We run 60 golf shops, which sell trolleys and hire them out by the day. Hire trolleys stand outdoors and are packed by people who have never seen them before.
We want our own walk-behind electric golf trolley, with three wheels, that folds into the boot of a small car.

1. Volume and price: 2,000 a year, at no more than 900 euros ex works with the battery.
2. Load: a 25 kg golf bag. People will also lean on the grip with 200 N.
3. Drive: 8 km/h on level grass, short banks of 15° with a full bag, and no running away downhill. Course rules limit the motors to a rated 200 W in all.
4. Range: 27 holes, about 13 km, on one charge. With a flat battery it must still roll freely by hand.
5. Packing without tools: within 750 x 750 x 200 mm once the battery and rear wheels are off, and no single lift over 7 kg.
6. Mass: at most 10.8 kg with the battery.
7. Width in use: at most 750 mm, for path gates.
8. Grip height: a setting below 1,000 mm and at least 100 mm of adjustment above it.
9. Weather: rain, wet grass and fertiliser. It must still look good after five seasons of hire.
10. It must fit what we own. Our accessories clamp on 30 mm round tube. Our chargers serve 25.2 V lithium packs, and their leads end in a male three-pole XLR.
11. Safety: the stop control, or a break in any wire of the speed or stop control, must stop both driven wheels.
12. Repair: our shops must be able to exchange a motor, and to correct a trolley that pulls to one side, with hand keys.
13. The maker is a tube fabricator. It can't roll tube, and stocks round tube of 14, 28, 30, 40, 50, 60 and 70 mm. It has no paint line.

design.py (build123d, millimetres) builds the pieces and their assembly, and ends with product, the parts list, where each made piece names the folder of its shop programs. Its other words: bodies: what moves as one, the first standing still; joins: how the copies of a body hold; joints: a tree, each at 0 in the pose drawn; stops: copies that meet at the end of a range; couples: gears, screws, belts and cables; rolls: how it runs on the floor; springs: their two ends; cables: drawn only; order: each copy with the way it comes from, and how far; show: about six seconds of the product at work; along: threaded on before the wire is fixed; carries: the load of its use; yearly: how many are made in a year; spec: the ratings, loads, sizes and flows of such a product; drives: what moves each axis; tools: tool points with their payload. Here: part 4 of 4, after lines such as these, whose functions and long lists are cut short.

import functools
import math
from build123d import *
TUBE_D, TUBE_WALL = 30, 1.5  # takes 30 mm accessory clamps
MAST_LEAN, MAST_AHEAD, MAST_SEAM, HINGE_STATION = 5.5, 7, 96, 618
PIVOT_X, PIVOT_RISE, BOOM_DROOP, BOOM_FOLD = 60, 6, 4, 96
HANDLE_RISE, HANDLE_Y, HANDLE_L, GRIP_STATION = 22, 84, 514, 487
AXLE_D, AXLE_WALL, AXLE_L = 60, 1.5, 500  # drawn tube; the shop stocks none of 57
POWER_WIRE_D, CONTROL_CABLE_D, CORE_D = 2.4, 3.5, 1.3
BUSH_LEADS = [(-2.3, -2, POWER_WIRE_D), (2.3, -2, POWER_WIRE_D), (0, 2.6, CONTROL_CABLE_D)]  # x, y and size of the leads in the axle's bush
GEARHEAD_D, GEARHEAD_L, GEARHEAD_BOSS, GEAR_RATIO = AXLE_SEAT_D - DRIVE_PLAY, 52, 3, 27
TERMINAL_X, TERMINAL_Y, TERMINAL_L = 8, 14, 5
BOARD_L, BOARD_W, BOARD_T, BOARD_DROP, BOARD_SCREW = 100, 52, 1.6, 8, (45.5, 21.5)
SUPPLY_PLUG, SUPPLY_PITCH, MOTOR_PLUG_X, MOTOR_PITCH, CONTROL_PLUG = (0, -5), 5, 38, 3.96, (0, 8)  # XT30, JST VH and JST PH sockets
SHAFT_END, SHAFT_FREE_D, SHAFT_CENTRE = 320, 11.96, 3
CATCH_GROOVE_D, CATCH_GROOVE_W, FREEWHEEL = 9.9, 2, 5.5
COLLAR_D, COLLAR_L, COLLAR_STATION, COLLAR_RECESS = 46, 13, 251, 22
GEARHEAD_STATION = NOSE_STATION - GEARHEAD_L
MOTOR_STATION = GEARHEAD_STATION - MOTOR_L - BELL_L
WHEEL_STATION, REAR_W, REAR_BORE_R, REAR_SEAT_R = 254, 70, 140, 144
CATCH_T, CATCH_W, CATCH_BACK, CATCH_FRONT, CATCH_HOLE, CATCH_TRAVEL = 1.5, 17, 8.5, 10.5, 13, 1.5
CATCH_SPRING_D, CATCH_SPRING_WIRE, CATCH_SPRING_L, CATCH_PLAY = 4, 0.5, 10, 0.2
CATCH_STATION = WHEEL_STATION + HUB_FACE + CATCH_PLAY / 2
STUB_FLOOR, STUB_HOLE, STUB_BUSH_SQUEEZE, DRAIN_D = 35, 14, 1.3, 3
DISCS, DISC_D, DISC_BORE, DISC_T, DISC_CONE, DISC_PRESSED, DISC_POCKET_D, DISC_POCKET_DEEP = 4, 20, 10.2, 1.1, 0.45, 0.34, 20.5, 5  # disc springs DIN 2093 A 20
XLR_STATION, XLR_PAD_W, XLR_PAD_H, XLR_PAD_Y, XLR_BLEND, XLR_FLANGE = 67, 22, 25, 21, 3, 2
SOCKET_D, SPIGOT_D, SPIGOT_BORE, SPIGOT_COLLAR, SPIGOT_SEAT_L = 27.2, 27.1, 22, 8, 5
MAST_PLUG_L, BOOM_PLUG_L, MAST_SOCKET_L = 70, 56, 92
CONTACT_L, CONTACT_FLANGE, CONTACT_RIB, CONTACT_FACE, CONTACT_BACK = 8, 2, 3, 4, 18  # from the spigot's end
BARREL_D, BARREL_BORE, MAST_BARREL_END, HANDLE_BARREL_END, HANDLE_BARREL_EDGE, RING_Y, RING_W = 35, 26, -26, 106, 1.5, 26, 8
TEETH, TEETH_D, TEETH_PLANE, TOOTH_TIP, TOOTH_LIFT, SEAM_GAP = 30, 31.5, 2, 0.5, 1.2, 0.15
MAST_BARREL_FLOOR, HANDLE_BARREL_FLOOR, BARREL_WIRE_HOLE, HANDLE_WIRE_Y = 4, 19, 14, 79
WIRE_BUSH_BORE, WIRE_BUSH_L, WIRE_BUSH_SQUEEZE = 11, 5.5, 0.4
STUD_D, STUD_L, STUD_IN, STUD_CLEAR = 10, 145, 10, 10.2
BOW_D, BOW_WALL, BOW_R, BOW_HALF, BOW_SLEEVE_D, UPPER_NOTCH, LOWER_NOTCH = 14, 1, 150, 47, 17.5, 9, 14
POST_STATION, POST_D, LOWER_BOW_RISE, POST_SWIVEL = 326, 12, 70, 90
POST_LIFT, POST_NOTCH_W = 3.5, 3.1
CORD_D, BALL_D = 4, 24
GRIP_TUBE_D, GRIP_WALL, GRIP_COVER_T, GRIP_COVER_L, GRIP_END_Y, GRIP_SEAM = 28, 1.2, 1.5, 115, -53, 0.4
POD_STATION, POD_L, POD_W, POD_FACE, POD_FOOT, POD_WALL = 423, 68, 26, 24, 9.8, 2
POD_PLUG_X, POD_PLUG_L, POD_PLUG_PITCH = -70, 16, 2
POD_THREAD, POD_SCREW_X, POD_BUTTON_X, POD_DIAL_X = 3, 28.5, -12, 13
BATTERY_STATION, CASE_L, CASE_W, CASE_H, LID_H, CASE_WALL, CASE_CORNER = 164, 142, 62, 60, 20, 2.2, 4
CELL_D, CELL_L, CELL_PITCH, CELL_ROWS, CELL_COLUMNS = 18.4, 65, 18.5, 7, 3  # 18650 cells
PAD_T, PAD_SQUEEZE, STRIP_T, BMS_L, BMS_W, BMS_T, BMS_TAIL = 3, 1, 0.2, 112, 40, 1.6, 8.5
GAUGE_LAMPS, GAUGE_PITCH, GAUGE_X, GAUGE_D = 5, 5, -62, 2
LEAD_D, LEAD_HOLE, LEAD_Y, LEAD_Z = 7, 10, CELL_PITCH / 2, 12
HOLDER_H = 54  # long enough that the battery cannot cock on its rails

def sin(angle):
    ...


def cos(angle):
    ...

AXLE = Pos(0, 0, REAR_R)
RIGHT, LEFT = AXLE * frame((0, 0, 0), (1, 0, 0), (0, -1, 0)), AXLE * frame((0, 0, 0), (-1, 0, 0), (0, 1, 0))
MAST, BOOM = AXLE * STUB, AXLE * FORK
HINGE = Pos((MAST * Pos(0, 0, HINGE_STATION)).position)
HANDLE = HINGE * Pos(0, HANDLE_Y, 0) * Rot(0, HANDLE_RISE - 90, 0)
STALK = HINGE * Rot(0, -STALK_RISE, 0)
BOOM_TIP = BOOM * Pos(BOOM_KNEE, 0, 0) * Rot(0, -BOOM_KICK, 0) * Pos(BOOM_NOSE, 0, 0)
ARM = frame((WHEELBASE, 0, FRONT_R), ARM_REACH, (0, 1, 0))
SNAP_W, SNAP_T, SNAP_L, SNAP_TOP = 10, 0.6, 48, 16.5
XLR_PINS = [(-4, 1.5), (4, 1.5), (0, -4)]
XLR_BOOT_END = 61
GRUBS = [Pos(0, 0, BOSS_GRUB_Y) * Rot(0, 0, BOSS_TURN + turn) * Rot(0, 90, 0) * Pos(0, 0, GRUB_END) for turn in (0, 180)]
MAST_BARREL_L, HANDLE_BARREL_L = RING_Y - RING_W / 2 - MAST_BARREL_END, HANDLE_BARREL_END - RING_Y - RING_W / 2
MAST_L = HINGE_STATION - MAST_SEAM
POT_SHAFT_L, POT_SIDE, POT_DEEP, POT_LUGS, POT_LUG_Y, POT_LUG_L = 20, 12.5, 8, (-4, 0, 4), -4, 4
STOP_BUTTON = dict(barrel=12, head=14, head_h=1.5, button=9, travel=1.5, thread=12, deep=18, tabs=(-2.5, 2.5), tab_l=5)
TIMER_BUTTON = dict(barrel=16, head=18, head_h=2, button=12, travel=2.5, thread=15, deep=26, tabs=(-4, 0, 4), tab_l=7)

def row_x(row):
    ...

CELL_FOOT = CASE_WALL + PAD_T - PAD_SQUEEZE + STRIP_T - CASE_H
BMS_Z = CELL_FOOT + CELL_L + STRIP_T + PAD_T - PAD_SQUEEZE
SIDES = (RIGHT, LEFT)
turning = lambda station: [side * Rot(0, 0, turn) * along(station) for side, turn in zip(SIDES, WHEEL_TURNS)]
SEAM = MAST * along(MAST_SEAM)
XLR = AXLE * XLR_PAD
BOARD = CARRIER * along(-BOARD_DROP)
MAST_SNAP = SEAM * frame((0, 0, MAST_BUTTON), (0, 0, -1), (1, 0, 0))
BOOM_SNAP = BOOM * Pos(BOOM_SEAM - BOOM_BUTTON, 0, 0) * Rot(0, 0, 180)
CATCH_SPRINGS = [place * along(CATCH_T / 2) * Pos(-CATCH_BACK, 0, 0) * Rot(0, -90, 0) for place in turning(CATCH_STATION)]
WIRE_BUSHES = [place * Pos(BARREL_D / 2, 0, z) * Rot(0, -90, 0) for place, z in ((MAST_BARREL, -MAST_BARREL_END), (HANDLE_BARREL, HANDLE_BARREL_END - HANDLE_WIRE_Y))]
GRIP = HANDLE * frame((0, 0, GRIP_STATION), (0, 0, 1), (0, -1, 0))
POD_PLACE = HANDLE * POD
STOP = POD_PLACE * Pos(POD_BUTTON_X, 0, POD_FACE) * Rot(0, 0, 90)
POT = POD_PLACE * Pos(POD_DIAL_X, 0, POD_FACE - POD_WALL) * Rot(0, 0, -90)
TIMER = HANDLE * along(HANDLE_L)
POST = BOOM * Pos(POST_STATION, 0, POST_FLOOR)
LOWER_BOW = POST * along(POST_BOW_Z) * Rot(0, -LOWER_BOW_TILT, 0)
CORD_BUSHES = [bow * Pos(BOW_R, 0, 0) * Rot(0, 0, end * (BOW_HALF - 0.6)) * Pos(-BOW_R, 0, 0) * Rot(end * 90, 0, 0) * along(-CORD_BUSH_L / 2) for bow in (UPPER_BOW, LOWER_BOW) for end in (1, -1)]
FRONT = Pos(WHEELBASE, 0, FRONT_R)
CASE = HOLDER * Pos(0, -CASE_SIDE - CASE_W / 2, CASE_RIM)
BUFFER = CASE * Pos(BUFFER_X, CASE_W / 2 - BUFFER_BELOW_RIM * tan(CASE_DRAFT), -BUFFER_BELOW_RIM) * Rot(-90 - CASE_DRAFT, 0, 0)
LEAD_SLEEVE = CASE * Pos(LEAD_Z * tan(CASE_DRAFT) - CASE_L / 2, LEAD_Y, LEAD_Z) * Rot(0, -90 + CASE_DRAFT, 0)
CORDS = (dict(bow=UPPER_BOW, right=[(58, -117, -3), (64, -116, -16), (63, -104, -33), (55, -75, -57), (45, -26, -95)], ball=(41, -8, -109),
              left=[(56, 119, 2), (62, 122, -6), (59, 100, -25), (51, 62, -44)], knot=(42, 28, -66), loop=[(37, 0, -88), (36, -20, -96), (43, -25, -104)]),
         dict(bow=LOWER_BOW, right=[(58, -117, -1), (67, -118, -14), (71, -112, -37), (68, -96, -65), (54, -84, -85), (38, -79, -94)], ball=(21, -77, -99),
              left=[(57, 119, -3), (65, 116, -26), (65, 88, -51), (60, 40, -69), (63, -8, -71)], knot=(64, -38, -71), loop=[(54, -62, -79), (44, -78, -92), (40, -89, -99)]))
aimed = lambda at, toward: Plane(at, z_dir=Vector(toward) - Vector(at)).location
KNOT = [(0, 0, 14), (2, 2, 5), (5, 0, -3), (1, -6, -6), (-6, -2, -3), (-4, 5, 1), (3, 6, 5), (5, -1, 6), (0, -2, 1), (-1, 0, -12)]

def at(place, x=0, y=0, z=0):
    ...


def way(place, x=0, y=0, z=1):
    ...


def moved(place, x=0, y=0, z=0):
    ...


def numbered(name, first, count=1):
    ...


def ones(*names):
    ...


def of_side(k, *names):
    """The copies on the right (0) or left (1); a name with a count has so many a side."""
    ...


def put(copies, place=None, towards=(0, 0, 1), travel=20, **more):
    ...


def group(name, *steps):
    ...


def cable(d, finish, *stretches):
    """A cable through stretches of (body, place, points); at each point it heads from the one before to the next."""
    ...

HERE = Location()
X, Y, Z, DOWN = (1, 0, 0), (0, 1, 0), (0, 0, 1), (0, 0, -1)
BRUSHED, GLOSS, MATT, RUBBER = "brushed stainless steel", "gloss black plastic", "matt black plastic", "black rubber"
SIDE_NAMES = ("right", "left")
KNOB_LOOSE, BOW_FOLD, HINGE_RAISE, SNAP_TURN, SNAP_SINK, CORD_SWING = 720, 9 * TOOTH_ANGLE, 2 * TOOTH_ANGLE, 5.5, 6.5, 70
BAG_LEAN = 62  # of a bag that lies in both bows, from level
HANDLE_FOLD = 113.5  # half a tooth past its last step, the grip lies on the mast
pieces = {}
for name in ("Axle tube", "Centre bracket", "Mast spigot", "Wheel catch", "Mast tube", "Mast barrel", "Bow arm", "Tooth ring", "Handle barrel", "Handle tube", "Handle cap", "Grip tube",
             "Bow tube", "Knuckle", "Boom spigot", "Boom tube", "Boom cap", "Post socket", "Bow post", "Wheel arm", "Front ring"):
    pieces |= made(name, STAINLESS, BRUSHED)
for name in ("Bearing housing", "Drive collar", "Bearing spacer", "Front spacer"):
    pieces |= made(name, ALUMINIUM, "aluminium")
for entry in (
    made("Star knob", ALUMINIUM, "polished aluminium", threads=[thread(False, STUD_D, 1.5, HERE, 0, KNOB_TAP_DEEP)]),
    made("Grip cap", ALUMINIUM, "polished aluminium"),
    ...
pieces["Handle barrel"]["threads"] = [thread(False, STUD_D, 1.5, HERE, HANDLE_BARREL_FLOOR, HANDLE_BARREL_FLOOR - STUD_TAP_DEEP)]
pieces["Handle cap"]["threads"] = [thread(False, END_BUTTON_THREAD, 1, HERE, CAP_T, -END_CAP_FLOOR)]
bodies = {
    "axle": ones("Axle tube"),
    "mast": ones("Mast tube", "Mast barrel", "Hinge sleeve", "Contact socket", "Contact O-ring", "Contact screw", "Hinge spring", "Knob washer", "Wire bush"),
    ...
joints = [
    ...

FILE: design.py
    {"name": "boom fold", "type": "hinge", "on": "axle", "moves": "knuckle", "at": at(BOOM), "axis": (0, -1, 0), "range": [0, BOOM_FOLD], "holds_by": ones("Pivot shim", "Knuckle"), "lifted": True,
     "after": {"boom button": SNAP_TURN, "boom twist.turn": 90, "lower cord": CORD_SWING, "lower bow.slide": POST_LIFT, "lower bow.turn": POST_SWIVEL}},
    {"name": "boom twist", "type": "turn-slide", "on": "knuckle", "moves": "boom", "at": at(BOOM), "axis": way(BOOM, *X), "range": {"slide": [0, BOOM_PLUG_L + 5], "turn": [0, 90]},
     "after": {"boom button": SNAP_TURN}, "comes_out": True, "lifted": True, "holds_by": ["Snap button-2", "Knuckle-1"]},
    {"name": "lower bow", "type": "turn-slide", "on": "boom", "moves": "lower bow", "at": at(POST), "axis": way(POST), "range": {"slide": [0, POST_LIFT], "turn": [0, POST_SWIVEL]},
     "after": {"lower cord": CORD_SWING, "lower bow.slide": POST_LIFT}, "holds_by": ones("Post pin", "Post socket")},

    # Each ball dangles freely on its elastic cord and falls aside by itself in folding
    *[{"name": f"{name} cord", "type": "hinge", "on": f"{name} bow", "moves": f"{name} cord", "at": at(cord["bow"], cord["right"][0][0]), "axis": (0, -1, 0), "slack": True}
      for name, cord in zip(("upper", "lower"), CORDS)],
    {"name": "front wheel", "type": "hinge", "on": "boom", "moves": "front wheel", "at": at(FRONT), "axis": Y},
    {"name": "battery", "type": "slide", "on": "boom", "moves": "battery", "at": at(CASE), "axis": way(CASE), "range": [0, HOLDER_H + 5], "comes_out": True,
     "holds_by": ones("Battery buffer", "Battery holder")},
]
joins = [[f"{a}-1", f"{b}-1", how] for a, b, how in (
    ("Centre bracket", "Axle tube", "weld"), ("Mast spigot", "Centre bracket", "weld"), ("Contact plug", "Mast spigot", "glue"), ("Power plug", "Power socket", "snap"),
    ("Mast barrel", "Mast tube", "weld"), ("Hinge sleeve", "Mast barrel", "press"), ("Tooth ring", "Bow arm", "press"), ("Bow tube", "Bow arm", "weld"), ("Handle tube", "Handle barrel", "weld"), ("Grip tube", "Handle tube", "weld"),
    ("Handle cap", "Handle tube", "glue"), ("Grip cover", "Grip tube", "glue"), ("Grip stitching", "Grip cover", "sew"), ("Star nut", "Grip tube", "press"),
    ("Speed dial", "Potentiometer shaft", "press"), ("Boom spigot", "Boom tube", "weld"), ("Boom cap", "Boom tube", "weld"), ("Post socket", "Boom tube", "weld"), ("Wheel arm", "Boom tube", "weld"),
    ("Post pin", "Bow post", "press"), ("Front tyre", "Front rim", "glue"), ("Lead sleeve", "Battery lid", "snap"), ("Cell pad", "Battery case", "glue"),
    ("Cell pad", "Cell pack", "glue"), ("Battery buffer", "Battery case", "glue"), ("Mast key", "Mast spigot", "weld"), ("Axle bush", "Centre bracket", "press"),
    ("Bracket weld", "Axle tube", "weld"), ("Bracket weld", "Centre bracket", "weld"), ("Socket weld", "Boom tube", "weld"), ("Socket weld", "Post socket", "weld"),
    ("Arm weld", "Boom tube", "weld"), ("Arm weld", "Wheel arm", "weld"), ("Pivot pin", "Centre bracket", "press"))]
joins += [["Bow tube-2", "Bow post-1", "weld"], ["Cell pad-2", "Cell pack-1", "glue"], ["Protection board-1", "Cell pad-2", "glue"]]
joins += [[copy, "Battery lid-1", "glue"] for copy in numbered("Light pipe", 1, GAUGE_LAMPS)]
joins += [["Wire bush-1", "Mast barrel-1", "press"], ["Wire bush-2", "Handle barrel-1", "press"]]
joins += [[copy, f"Bow tube-{1 + k // 2}", "press"] for k, copy in enumerate(numbered("Cord bush", 1, 4))]
joins += [[copy, "Front rim-1", "press"] for copy in numbered("Front bearing outer", 1, 2)]
joins += [[f"{bow} {side} sleeve-1", f"Bow tube-{k}", "press"] for k, bow in enumerate(("Upper", "Lower"), 1) for side in SIDE_NAMES]  # the hoses are stretched on, and drawn so
joins += [[copy, "Battery holder-1", "press"] for copy in numbered("Holder insert", 1, 2)]  # these and the hubs' inserts are melted in
joins += [[copy, "Handle tube-1", "crimp"] for copy in numbered("Pod nut", 1, 2)]  # set blind
joins += [["Snap spring-1", "Mast spigot-1", "clamp"], ["Snap spring-2", "Boom spigot-1", "clamp"]]  # each clip spreads in its bore
LOCKED = [("Hinge stud", 1, "Handle barrel"), ("Pivot screw", 2, "Pivot pin"), ("Dome nut", 2, "Front axle"), ("Tracking screw", 2, "Wheel arm"), ("Grip screw", 1, "Star nut"),
          ("Socket screw", 2, "Centre bracket"), ("Timer button", 1, "Handle cap"), ("Board screw", 4, "Controller carrier")]
joins += [[copy, f"{host}-1", "glue"] for name, count, host in LOCKED for copy in numbered(name, 1, count)]  # on a thread, glue is a medium thread locker that a key undoes
joins += [[f"Strap screw-{k}", f"Holder insert-{k}", "glue"] for k in (1, 2)] + [["Carrier screw-1", "Motor stator-2", "glue"]]  # thread locker
stops = [{"joint": "boom fold", "at": angle, "between": ones("Knuckle", "Centre bracket")} for angle in (0, BOOM_FOLD)]
stops += [{"joint": "lower bow.turn", "at": angle, "between": ones("Post pin", "Post socket")} for angle in (0, POST_SWIVEL)]
springs = [{"copy": "Hinge spring-1", "from": ["mast", at(HINGE, y=MAST_BARREL_END + MAST_BARREL_FLOOR)], "to": ["handle", at(HINGE, y=HANDLE_BARREL_END - HANDLE_BARREL_FLOOR)]}]
couples, drives, drive_steps = [], [], []
# The left drive goes in first and carries the controller, which is plugged up outside the tube. The right motor's lead then hangs out of the right end.
carrier_steps = [put("Controller carrier-1", LEFT, DOWN), put("Carrier screw-1", LEFT, DOWN), put("Controller-1", path=[moved(BOARD, z=2), moved(BOARD, -10), moved(BOARD, z=30)]),
                 put(numbered("Board screw", 1, 4), BOARD)]

for k, (side, outward, hub) in enumerate(zip(SIDE_NAMES, SIDES, turning(CATCH_STATION))):
    own = functools.partial(of_side, k)
    bodies |= {
        f"{side} rotor": own("Motor armature", "Sun pinion"),
        f"{side} shaft": own("Planet carrier", "Wheel shaft", "Drive collar", "Collar pin", "Bearing spacer", "Circlip", ("Drive bearing inner", 2)),
        f"{side} wheel": own("Rear rim", "Rear tyre", "Hub plate", "Hub cap", "Catch spring", ("Wheel bush", 2), ("Hub insert", 4), ("Drive peg", 4)),
        f"{side} catch": own("Wheel catch"),
    }
    joints += [
        {"name": f"{side} drive", "type": "hinge", "on": "axle", "moves": f"{side} shaft", "at": at(hub), "axis": Y},
        {"name": f"{side} rotor", "type": "hinge", "on": "axle", "moves": f"{side} rotor", "at": at(outward, z=GEARHEAD_STATION), "axis": Y},
        {"name": f"{side} freewheel", "type": "turn-slide", "on": f"{side} shaft", "moves": f"{side} wheel", "at": at(hub), "axis": way(hub),
         "range": {"slide": [0, SHAFT_END - COLLAR_STATION - COLLAR_L], "turn": [0, 360]}, "comes_out": True,
         "after": {f"{side} catch": CATCH_TRAVEL, f"{side} freewheel.slide": FREEWHEEL}, "holds_by": own("Wheel catch", "Wheel shaft")},
        {"name": f"{side} catch", "type": "slide", "on": f"{side} wheel", "moves": f"{side} catch", "at": at(hub), "axis": way(hub, -1, 0, 0), "range": [0, CATCH_TRAVEL]},
    ]
    couples.append({"follows": f"{side} rotor", "drive": f"{side} drive", "ratio": GEAR_RATIO, "between": own("Sun pinion", "Planet carrier"), "unit": True})
    drives.append({"joint": f"{side} drive", "by": own("Motor stator", "Motor armature"), "rated": 5, "peak": 10, "speed": 950, "brake": False})
    springs.append({"copy": own("Catch spring")[0], "from": [f"{side} catch", at(CATCH_SPRINGS[k])], "to": [f"{side} wheel", at(CATCH_SPRINGS[k], z=CATCH_SPRING_L)]})
    joins += [[*own(a, b), how] for a, b, how in (("Shaft seal", "Bearing housing", "press"), ("Motor support", "Motor stator", "press"), ("Collar pin", "Drive collar", "press"),
                                                  ("Collar pin", "Wheel shaft", "press"), ("Rear tyre", "Rear rim", "glue"), ("Hub cap", "Rear rim", "glue"))]
    joins += [[copy, *own("Wheel shaft"), "press"] for copy in own(("Drive bearing inner", 2))]  # the seats are ground to k5 and drawn at 12
    joins += [[copy, *own("Rear rim"), how] for name, how in ((("Wheel bush", 2), "glue"), (("Hub insert", 4), "press")) for copy in own(name)]
    for screws, hosts in ((("Drive peg", 4), [("Hub insert", 4)]), (("Housing screw", 4), ["Gearhead"] * 4), (("Axle screw", 2), ["Gearhead", "Bearing housing"])):
        joins += [[copy, host, "glue"] for copy, host in zip(own(screws), own(*hosts))]  # thread locker
    near, far = zip(own(("Drive bearing inner", 2)), own(("Drive bearing outer", 2)))
    drive_steps.append([
        group(f"{side} spindle", put(own("Wheel shaft")), put(list(near), outward, Z, 115), put(own("Bearing spacer"), outward, Z, 115), put(list(far), outward, Z, 115),
              put(own("Circlip"), hub, Y, 20)),
        group(f"{side} drive", put(own("Bearing housing")), put(f"@{side} spindle", outward, DOWN, 115), put(own("Shaft seal"), outward, Z, 80),
              put(own("Gearhead", "Planet carrier", "Sun pinion", "Motor armature", "Motor stator"), outward, DOWN, 20), put(own(("Housing screw seal", 4)), outward, Z),
              put(own(("Housing screw", 4)), outward, Z, 50),
              put(own("Housing O-ring"), outward, Z, 15), put(own("Drive collar"), outward, Z, 75), put(own("Collar pin"), hub, X, 45), put(own("Motor support"), outward, DOWN, 20),
              *(carrier_steps if outward is LEFT else [])),
        group(f"{side} wheel", put(own("Rear rim")), put(own("Rear tyre"), outward, Z, REAR_W + 5), put(own(("Wheel bush", 2))[0], outward, DOWN), put(own(("Wheel bush", 2))[1], outward, Z),
              put(own(("Hub insert", 4)), outward, DOWN), put(own("Hub cap"), outward, Z), put(own("Wheel catch"), outward, DOWN), put(own("Catch spring"), outward, DOWN),
              put(own("Hub plate"), outward, DOWN), put(own(("Drive peg", 4)), outward, DOWN)),
        # In the shop the bare drive goes into the axle, and the wheel is pushed on last with its catch pressed
        group(f"{side} drive and wheel", put(f"@{side} wheel"), put(f"@{side} drive", outward, DOWN, 70, aside={own("Wheel catch")[0]: moved(hub, -CATCH_TRAVEL)})),
        put(f"@{side} drive and wheel", outward, Z, AXLE_L / 2 + BOARD_L),
        put(own(("Axle screw seal", 2)), HERE, DOWN, 12), put(own(("Axle screw", 2)), HERE, DOWN, 12),
    ])

bush_steps = [put(f"Wire bush-{k}", path=[moved(place, z=BARREL_D / 2 - WIRE_BUSH_L / 2), moved(place, x=HANDLE_BARREL_L)]) for k, place in enumerate(WIRE_BUSHES, 1)]
cord_bush_steps = [put(f"Cord bush-{k}", place, Z, 10) for k, place in enumerate(CORD_BUSHES, 1)]
order = [
    put("Axle tube-1"), put("Centre bracket-1", HERE, (1, 0, 1), 40), put("Bracket weld-1", in_place="poured"), put("Mast spigot-1", SEAM), put("Mast key-1", SEAM, Y),
    put("Axle bush-1", SEAM, Z, MAST_SEAM + MAST_PLUG_L),
    put(ones("Snap spring", "Snap button"), path=[moved(MAST_SNAP, z=-SNAP_SINK), moved(MAST_SNAP, -70)]), put("Contact plug-1", SEAM),
    put("Power socket-1", XLR, Z, 30), put(numbered("Socket screw", 1, 2), XLR),
    *drive_steps[1], *drive_steps[0],
    group("front wheel", put("Front rim-1"), put("Front tyre-1", RIGHT, Z, 50), put(ones("Front bearing inner", "Front bearing outer"), LEFT), put("Front spacer-1", RIGHT, Z, 30),
          put(["Front bearing inner-2", "Front bearing outer-2"], RIGHT), put("Front axle-1", LEFT, Z, 45), put("Front ring-1", RIGHT), put("Dome nut-2", RIGHT), put("Ball washer-1", LEFT, Z, 45)),
    group("lower bow", put("Bow tube-2"), put("Bow post-1", POST, DOWN), put(ones("Lower right sleeve", "Lower left sleeve"), along="Bow tube-2"), put("Post O-ring-1", POST, DOWN), *cord_bush_steps[2:]),
    group("boom", put("Boom tube-1"), put("Boom spigot-1", BOOM, (-1, 0, 0)), put("Boom cap-1", BOOM_TIP, X), put("Post socket-1", BOOM), put("Wheel arm-1", LEFT),
          put(ones("Socket weld", "Arm weld"), in_place="poured"), put(["Snap spring-2", "Snap button-2"], path=[moved(BOOM_SNAP, z=-SNAP_SINK), moved(BOOM_SNAP, 70)]),
          put("@front wheel", RIGHT, Z, 40), put("Axle washer-1", LEFT), put("Ball washer-2", LEFT), put("Dome nut-1", LEFT), put("Tracking screw-1", ARM * GRUBS[0]), put("Tracking screw-2", ARM * GRUBS[1]),
          put("@lower bow", POST, Z, 25), put("Post pin-1", POST, X),
          group("holder", put("Battery holder-1"), put(numbered("Holder insert", 1, 2), LEFT)), put("@holder", RIGHT), put("Holder strap-1", LEFT), put(numbered("Strap screw", 1, 2), LEFT, Z, 30),
          put("Knuckle-1", BOOM, (-1, 0, 0), BOOM_PLUG_L + 5, aside={"Snap button-2": moved(BOOM_SNAP, z=SPIGOT_D / 2 - SNAP_TOP - 0.5)}),
          *[put(disc, LEFT) for disc in numbered("Disc spring", 1, DISCS)]),
    # In the shop the knuckle is pinned into the fork first, and the boom is plugged into it like the mast
    put("@boom", BOOM, X, 50), put("Pivot shim-1", BOOM, DOWN, 30), put("Pivot pin-1", HERE, Y, 35), put("Pivot screw-1", HERE, Y), put("Pivot washer-1", RIGHT), put("Pivot screw-2", RIGHT),
    group("mast", put("Mast tube-1"), put("Mast barrel-1", SEAM), bush_steps[0], put("Hinge sleeve-1", LEFT),
          group("contacts", put("Contact socket-1"), put("Contact O-ring-1", SEAM)), put("@contacts", SEAM, DOWN, MAST_SOCKET_L), put("Contact screw-1", SEAM, Y)),
    put("@mast", SEAM, Z, MAST_PLUG_L + 5, aside={"Snap button-1": moved(MAST_SNAP, z=SPIGOT_D / 2 - SNAP_TOP - 0.5)}),
    group("upper bow", put("Bow tube-1"), put("Bow arm-1", STALK, (-1, 0, 0)), put("Tooth ring-1", LEFT), put(ones("Upper right sleeve", "Upper left sleeve"), along="Bow tube-1"), *cord_bush_steps[:2]),
    put("@upper bow", LEFT, Z, 50), put("Hinge spring-1", LEFT, Z, 95),
    group("pod", put("Control pod-1"), put(ones("Stop button", "Stop button top"), STOP, Z, 30), put("Stop button nut-1", STOP, DOWN, 30),
          put(ones("Potentiometer", "Potentiometer shaft"), POT, DOWN, 35), put("Potentiometer nut-1", POT, Z, 25), put("Speed dial-1", POT, Z, 25)),
    group("handle", put("Handle tube-1"), put("Handle barrel-1", HANDLE, DOWN), put("Grip tube-1", GRIP), bush_steps[1], put("Hinge stud-1", RIGHT, Z, 80), put("Grip cover-1", GRIP, Z, GRIP_COVER_L + 5),
          put("Grip stitching-1", in_place="threaded"), put("Star nut-1", GRIP, Z, 30), put("Grip cap-1", GRIP), put("Grip screw-1", GRIP, Z, 35), put("Handle cap-1", TIMER),
          put(ones("Timer button", "Timer button top"), TIMER, Z, 40), put(numbered("Pod nut", 1, 2), POD_PLACE)),
    put("@handle", LEFT, Z, STUD_L), put("Knob washer-1", RIGHT, Z, 35), put("Star knob-1", RIGHT, Z, 35),
    # The mast's six cores are drawn through the hinge as it is stacked, and out of the pod's window, where their crimped contacts go into the plug.
    put("Pod plug-1", path=[moved(POD_PLACE, -POD_PLUG_X), moved(POD_PLACE, z=TUBE_D)]), put("Pod gasket-1", POD_PLACE), put("@pod", POD_PLACE, Z, 25), put(numbered("Pod screw", 1, 2), POD_PLACE, Z, 25),
    put(numbered("Cord ball", 1, 2), HERE, X, 30),
    group("lid", put("Battery lid-1"), put("Lead sleeve-1", LEAD_SLEEVE), put(numbered("Light pipe", 1, GAUGE_LAMPS), CASE, DOWN), put("Lid seal-1", CASE, DOWN)),
    group("battery", put("Battery case-1"), put("Cell pad-1", CASE, Z, 70), put("Cell pack-1", CASE, Z, 70), put("Cell pad-2", CASE), put("Protection board-1", CASE), put("@lid", CASE, Z, 25),
          put(numbered("Lid screw seal", 1, 4), CASE, Z, 30), put(numbered("Lid screw", 1, 4), CASE, Z, 30), put("Battery buffer-1", BUFFER)),
    put("@battery", CASE, Z, HOLDER_H + 5), put(ones("Power plug", "Plug boot"), XLR),
]


def cord_strands(name, cord):
    """The two strands of a bow's elastic cord: from the ball through the bow's tube and the knot to the loop."""
    in_tube = [(BOW_R * (1 - cos(BOW_HALF * k / 3)), BOW_R * sin(BOW_HALF * k / 3), 0) for k in range(-3, 4)]
    knot = [at(aimed(cord["knot"], cord["left"][-1]), *point) for point in KNOT]
    middle = [Vector(point) for point in (cord["ball"], *cord["right"][::-1], *in_tube, *cord["left"], *knot, *cord["loop"])]
    strands = []
    for side in (1, -1):
        across, points = Vector(Z), []
        for before, point, after in zip(middle[:1] + middle, middle, middle[1:] + middle[-1:]):
            heading = (after - before).normalized()
            across = (across - heading * across.dot(heading)).normalized()
            points.append(tuple(point + across * side * (CORD_D / 2 + 0.1)))
        first, last = len(cord["right"]), len(cord["right"]) + len(in_tube) + 2
        strands.append(cable(CORD_D, RUBBER, *[(f"{name} {body}", cord["bow"], run) for body, run in (("cord", points[:first]), ("bow", points[first:last]), ("cord", points[last:]))]))
    return strands


# Supply: one rail, from the 7S3P pack (25.2 V, 9 Ah, 20 A through its protection board) by the 7 mm lead and the XLR pair to J1 and the 20 A fuse on the controller, which makes its own 12 V and 5 V and caps the pack's current at the XLR pair's 16 A.
# Each motor (5 A for 5 N m rated, 10 A for 10 N m peak, on both at once) hangs on a synchronous full bridge with current sensing, J2 right and J3 left; speed is read from the back-EMF.
# The bridges also brake and recover. If the pack takes no charge and the rail passes 31 V, they short the windings, which then take the braking heat.
# The six-core control cable runs from J4 across the mast's contacts and the pod's plug to the dial (top, wiper, return) and to the two buttons (feed, timer, stop loop).
# The stop button is normally closed. Pressing it, or a break in its loop or in either end of the dial, trips a latch that shorts both motors without the microcontroller; an open wiper reads as standstill.
# There is no fan, encoder or friction brake. The pack's balance taps and thermistor go to its protection board; their wires and the mating plugs on the controller aren't drawn
RED, BLACK, GREY = "red plastic", "black plastic", "grey plastic"
cables = [*cord_strands("upper", CORDS[0]), *cord_strands("lower", CORDS[1]),
          cable(LEAD_D, RUBBER, ("axle", XLR, [(0, 0, 45), (0, 0, XLR_BOOT_END + 2)]), ("axle", HERE, [(5, -110, 216), (18, -138, 202), (34, -151, 187), (50, -148, 171), (68, -132, 159)]),
                ("battery", HERE, [(88, -110, 156), (106, -86, 165), (122, -60, 181)]), ("battery", LEAD_SLEEVE, [(0, 0, 9), (0, 0, -3)]), ("battery", CASE, [(-BMS_L / 2 - BMS_TAIL, LEAD_Y, LEAD_Z)])),
          cable(2, BLACK, ("battery", CASE, [(row_x(0) - 5.1, -LEAD_Y, CELL_FOOT), (row_x(0) - 7, -LEAD_Y, -CASE_H / 2), (row_x(0) - 7, -LEAD_Y, BMS_Z)])),
          cable(2, RED, ("battery", CASE, [(row_x(CELL_ROWS - 1) + 3.8, -CELL_PITCH, BMS_Z - 1), (row_x(CELL_ROWS - 1) + 3.8, -5, BMS_Z + 2), (BMS_L / 2 - 3, 12, BMS_Z + 2.7)]))]


def stowed(r, levels, straight=30):
    """Flat turns of slack above the controller, so that each drive is plugged up, and unplugged, outside the axle."""
    return [(end * r * cos(turn), end * (straight + r * sin(turn)), z) for z in levels for end in (1, -1) for turn in range(0, 181, 45)]


def through_bush(x, y, d):
    return "axle", MAST, [(x, y, STUB_FLOOR + z) for z in (-12, -9, 0, 2 + d)]


for pole, colour in ((-1, RED), (1, BLACK)):
    pin, plug_x = XLR_PINS[pole > 0], pole * SUPPLY_PITCH / 2 - SUPPLY_PLUG[1]
    cables.append(cable(POWER_WIRE_D, colour, ("axle", AXLE, [(plug_x, 0, BOARD_T - BOARD_DROP), (plug_x, 0, 6), (plug_x + 4, 10, 9.5), *stowed(14.3 + 1.3 * pole, (9.5, 12.3)), (plug_x + 4, -14, 14)]),
                        through_bush(*BUSH_LEADS[pole > 0]), ("axle", XLR, [(pin[0], -15, -XLR_PAD_Y), (pin[0], pin[1] - 1.2, -XLR_PAD_Y)])))
    for side, end in zip(SIDES, (-1, 1)):
        r = 22.5 - 1.1 * pole
        slack = [(7 - r, -32 + pole, 6.5), (-r, -18, 6.5), *[(-x, y, z) for x, y, z in stowed(r, (6.5,), 28)[:7]]] if side is RIGHT else []
        cables.append(cable(2, colour, ("axle", BOARD, [(end * MOTOR_PLUG_X, end * pole * MOTOR_PITCH / 2, z) for z in (BOARD_T, 11)]), ("axle", AXLE, slack),
                            ("axle", side, [(pole * 6, TERMINAL_Y - 3, MOTOR_PLUG_X + 3.5), (pole * TERMINAL_X, TERMINAL_Y, MOTOR_STATION - TERMINAL_L - 1), (pole * TERMINAL_X, TERMINAL_Y, MOTOR_STATION - TERMINAL_L)])))
cables.append(cable(CONTROL_CABLE_D, GREY, ("axle", BOARD, [(*CONTROL_PLUG, BOARD_T), (*CONTROL_PLUG, 14)]), ("axle", AXLE, [(-8, -10, 14), *[(-x, -y, z) for x, y, z in stowed(12, (16, 19.7))], (-4, 13, 19)]),
                    through_bush(*BUSH_LEADS[2]), ("axle", MAST, [(0, 7.5, XLR_STATION - 12), (0, 7.5, MAST_SEAM), (0, 7.5, MAST_SEAM + MAST_PLUG_L - CONTACT_L)])))
in_barrel = lambda angle, y, r=10: (r * cos(angle), y, r * sin(angle))
TAB_Z, TIMER_TABS_X = POD_FACE - STOP_BUTTON["deep"] - 3, HANDLE_L - POD_STATION - TIMER_BUTTON["deep"] - TIMER_BUTTON["tab_l"]
to_stop = lambda y: [(POD_BUTTON_X - 25, y, TAB_Z), (POD_BUTTON_X - 1.1, y, TAB_Z)]
to_dial = lambda y: [(-30, y, -5), (0, y, -5), (POD_DIAL_X + POT_LUG_Y, y, TAB_Z), (POD_DIAL_X + POT_LUG_Y, y, POD_FACE - POD_WALL - POT_DEEP - POT_LUG_L)]
to_timer = lambda y: [(20, y, -7), (TIMER_TABS_X - 12, y, 0), (TIMER_TABS_X, y, 0)]
cores = ((BLACK, to_dial(POT_LUGS[0])), (RED, to_stop(-2.5)), (GREY, to_dial(POT_LUGS[1])), (GREY, [(-30, 1.5, -10), *to_timer(4)]), (GREY, to_stop(2.5)), (RED, to_dial(POT_LUGS[2])))
for core, (colour, ends) in enumerate(cores):
    k = core - (len(cores) - 1) / 2
    down, back, spread, beside = 270 + MAST_LEAN, 180 - HANDLE_RISE, 8 * k, (CORE_D + 0.2) * k
    coil = [(10 * cos(turn), 10 * sin(turn), 150 + 2 * beside + turn / 10) for turn in range(0, 1441, 60)]  # slack, so that pod and timer button can be lifted out
    cables.append(cable(CORE_D, colour, ("mast", SEAM, [(beside, 0, z) for z in (MAST_PLUG_L + CONTACT_BACK, MAST_L / 2, MAST_L - 22)]),
                        ("mast", HINGE, [in_barrel(down + spread * 0.85, 2, 12.3), in_barrel(down + spread - 3, 10), in_barrel(down + spread - 30, RING_Y)]),
                        ("handle", HINGE, [in_barrel(back + spread + 55, 42), in_barrel(back + spread + 20, 57), in_barrel(back + spread + 2, HANDLE_WIRE_Y - 10),
                                           in_barrel(back + spread * 0.85, HANDLE_WIRE_Y - 2, 12.3)]),
                        ("handle", HANDLE, [(-beside, HANDLE_WIRE_Y - HANDLE_Y, 22), (-beside, 0, 100), *coil, (-beside, 0, POD_STATION - 100)]),
                        ("handle", POD_PLACE, [(POD_PLUG_X - POD_PLUG_L / 2 - x, POD_PLUG_PITCH * k, 0) for x in (5, 0)])))
    cables.append(cable(CORE_D, colour, ("handle", POD_PLACE, [*[(POD_PLUG_X + POD_PLUG_L / 2 + x, POD_PLUG_PITCH * k, 0) for x in (0, 5)], *ends])))
cables.append(cable(CORE_D, RED, ("handle", POD_PLACE, [(POD_BUTTON_X + 1.1, -2.5, TAB_Z), (POD_BUTTON_X + 6, -2.5, TAB_Z - 2), *to_timer(-4)])))  # the feed, from button to button

product = {
    "name": "Folding three-wheel electric golf trolley",
    "yearly": 2000,
    "pieces": pieces,
    "bodies": bodies,
    "joins": joins,
    "joints": joints,
    "stops": stops,
    "couples": couples,
    "drives": drives,
    "rolls": {"along": X, "wheels": [["right drive", "Rear tyre-1"], ["left drive", "Rear tyre-2"], ["front wheel", "Front tyre-1"]]},
    "springs": springs,
    "cables": cables,
    "order": order,
    "show": [
        {"move": {"stop button": STOP_BUTTON["travel"], "speed dial": 200}, "seconds": 0.3},
        {"move": {"stop button": 0, "roll": 900}, "seconds": 1.8},
        {"move": {"roll": 500, "speed dial": 0}, "seconds": 0.9},
        {"move": {"star knob": KNOB_LOOSE, "boom button": SNAP_TURN, "upper cord": CORD_SWING, "lower cord": CORD_SWING}, "seconds": 0.4},
        {"move": {"handle hinge.slide": 2 * TOOTH_LIFT, "upper bow.slide": TOOTH_LIFT, "lower bow.slide": POST_LIFT}, "seconds": 0.1},
        {"move": {"handle hinge.turn": -HANDLE_FOLD, "upper bow.turn": BOW_FOLD, "lower bow.turn": POST_SWIVEL}, "seconds": 1.2},
        {"move": {"boom twist.turn": 90, "boom fold": 30}, "seconds": 0.9},
        {"move": {"boom fold": BOOM_FOLD}, "seconds": 0.8},
    ],
    "tools": [{"on": "Bow tube-2", "at": at(LOWER_BOW), "payload_kg": 25}],
    # A 25 kg bag stands in the lower bow and leans on the upper one.
    "carries": [{"on": ones("Lower right sleeve", "Lower left sleeve"), "newtons": 220},
                {"on": ones("Upper right sleeve", "Upper left sleeve"), "newtons": 60, "way": way(Rot(0, BAG_LEAN, 0), *DOWN)}],
    "spec": {"grams": 10800, "volts": 25.2, "watts": 200},
}
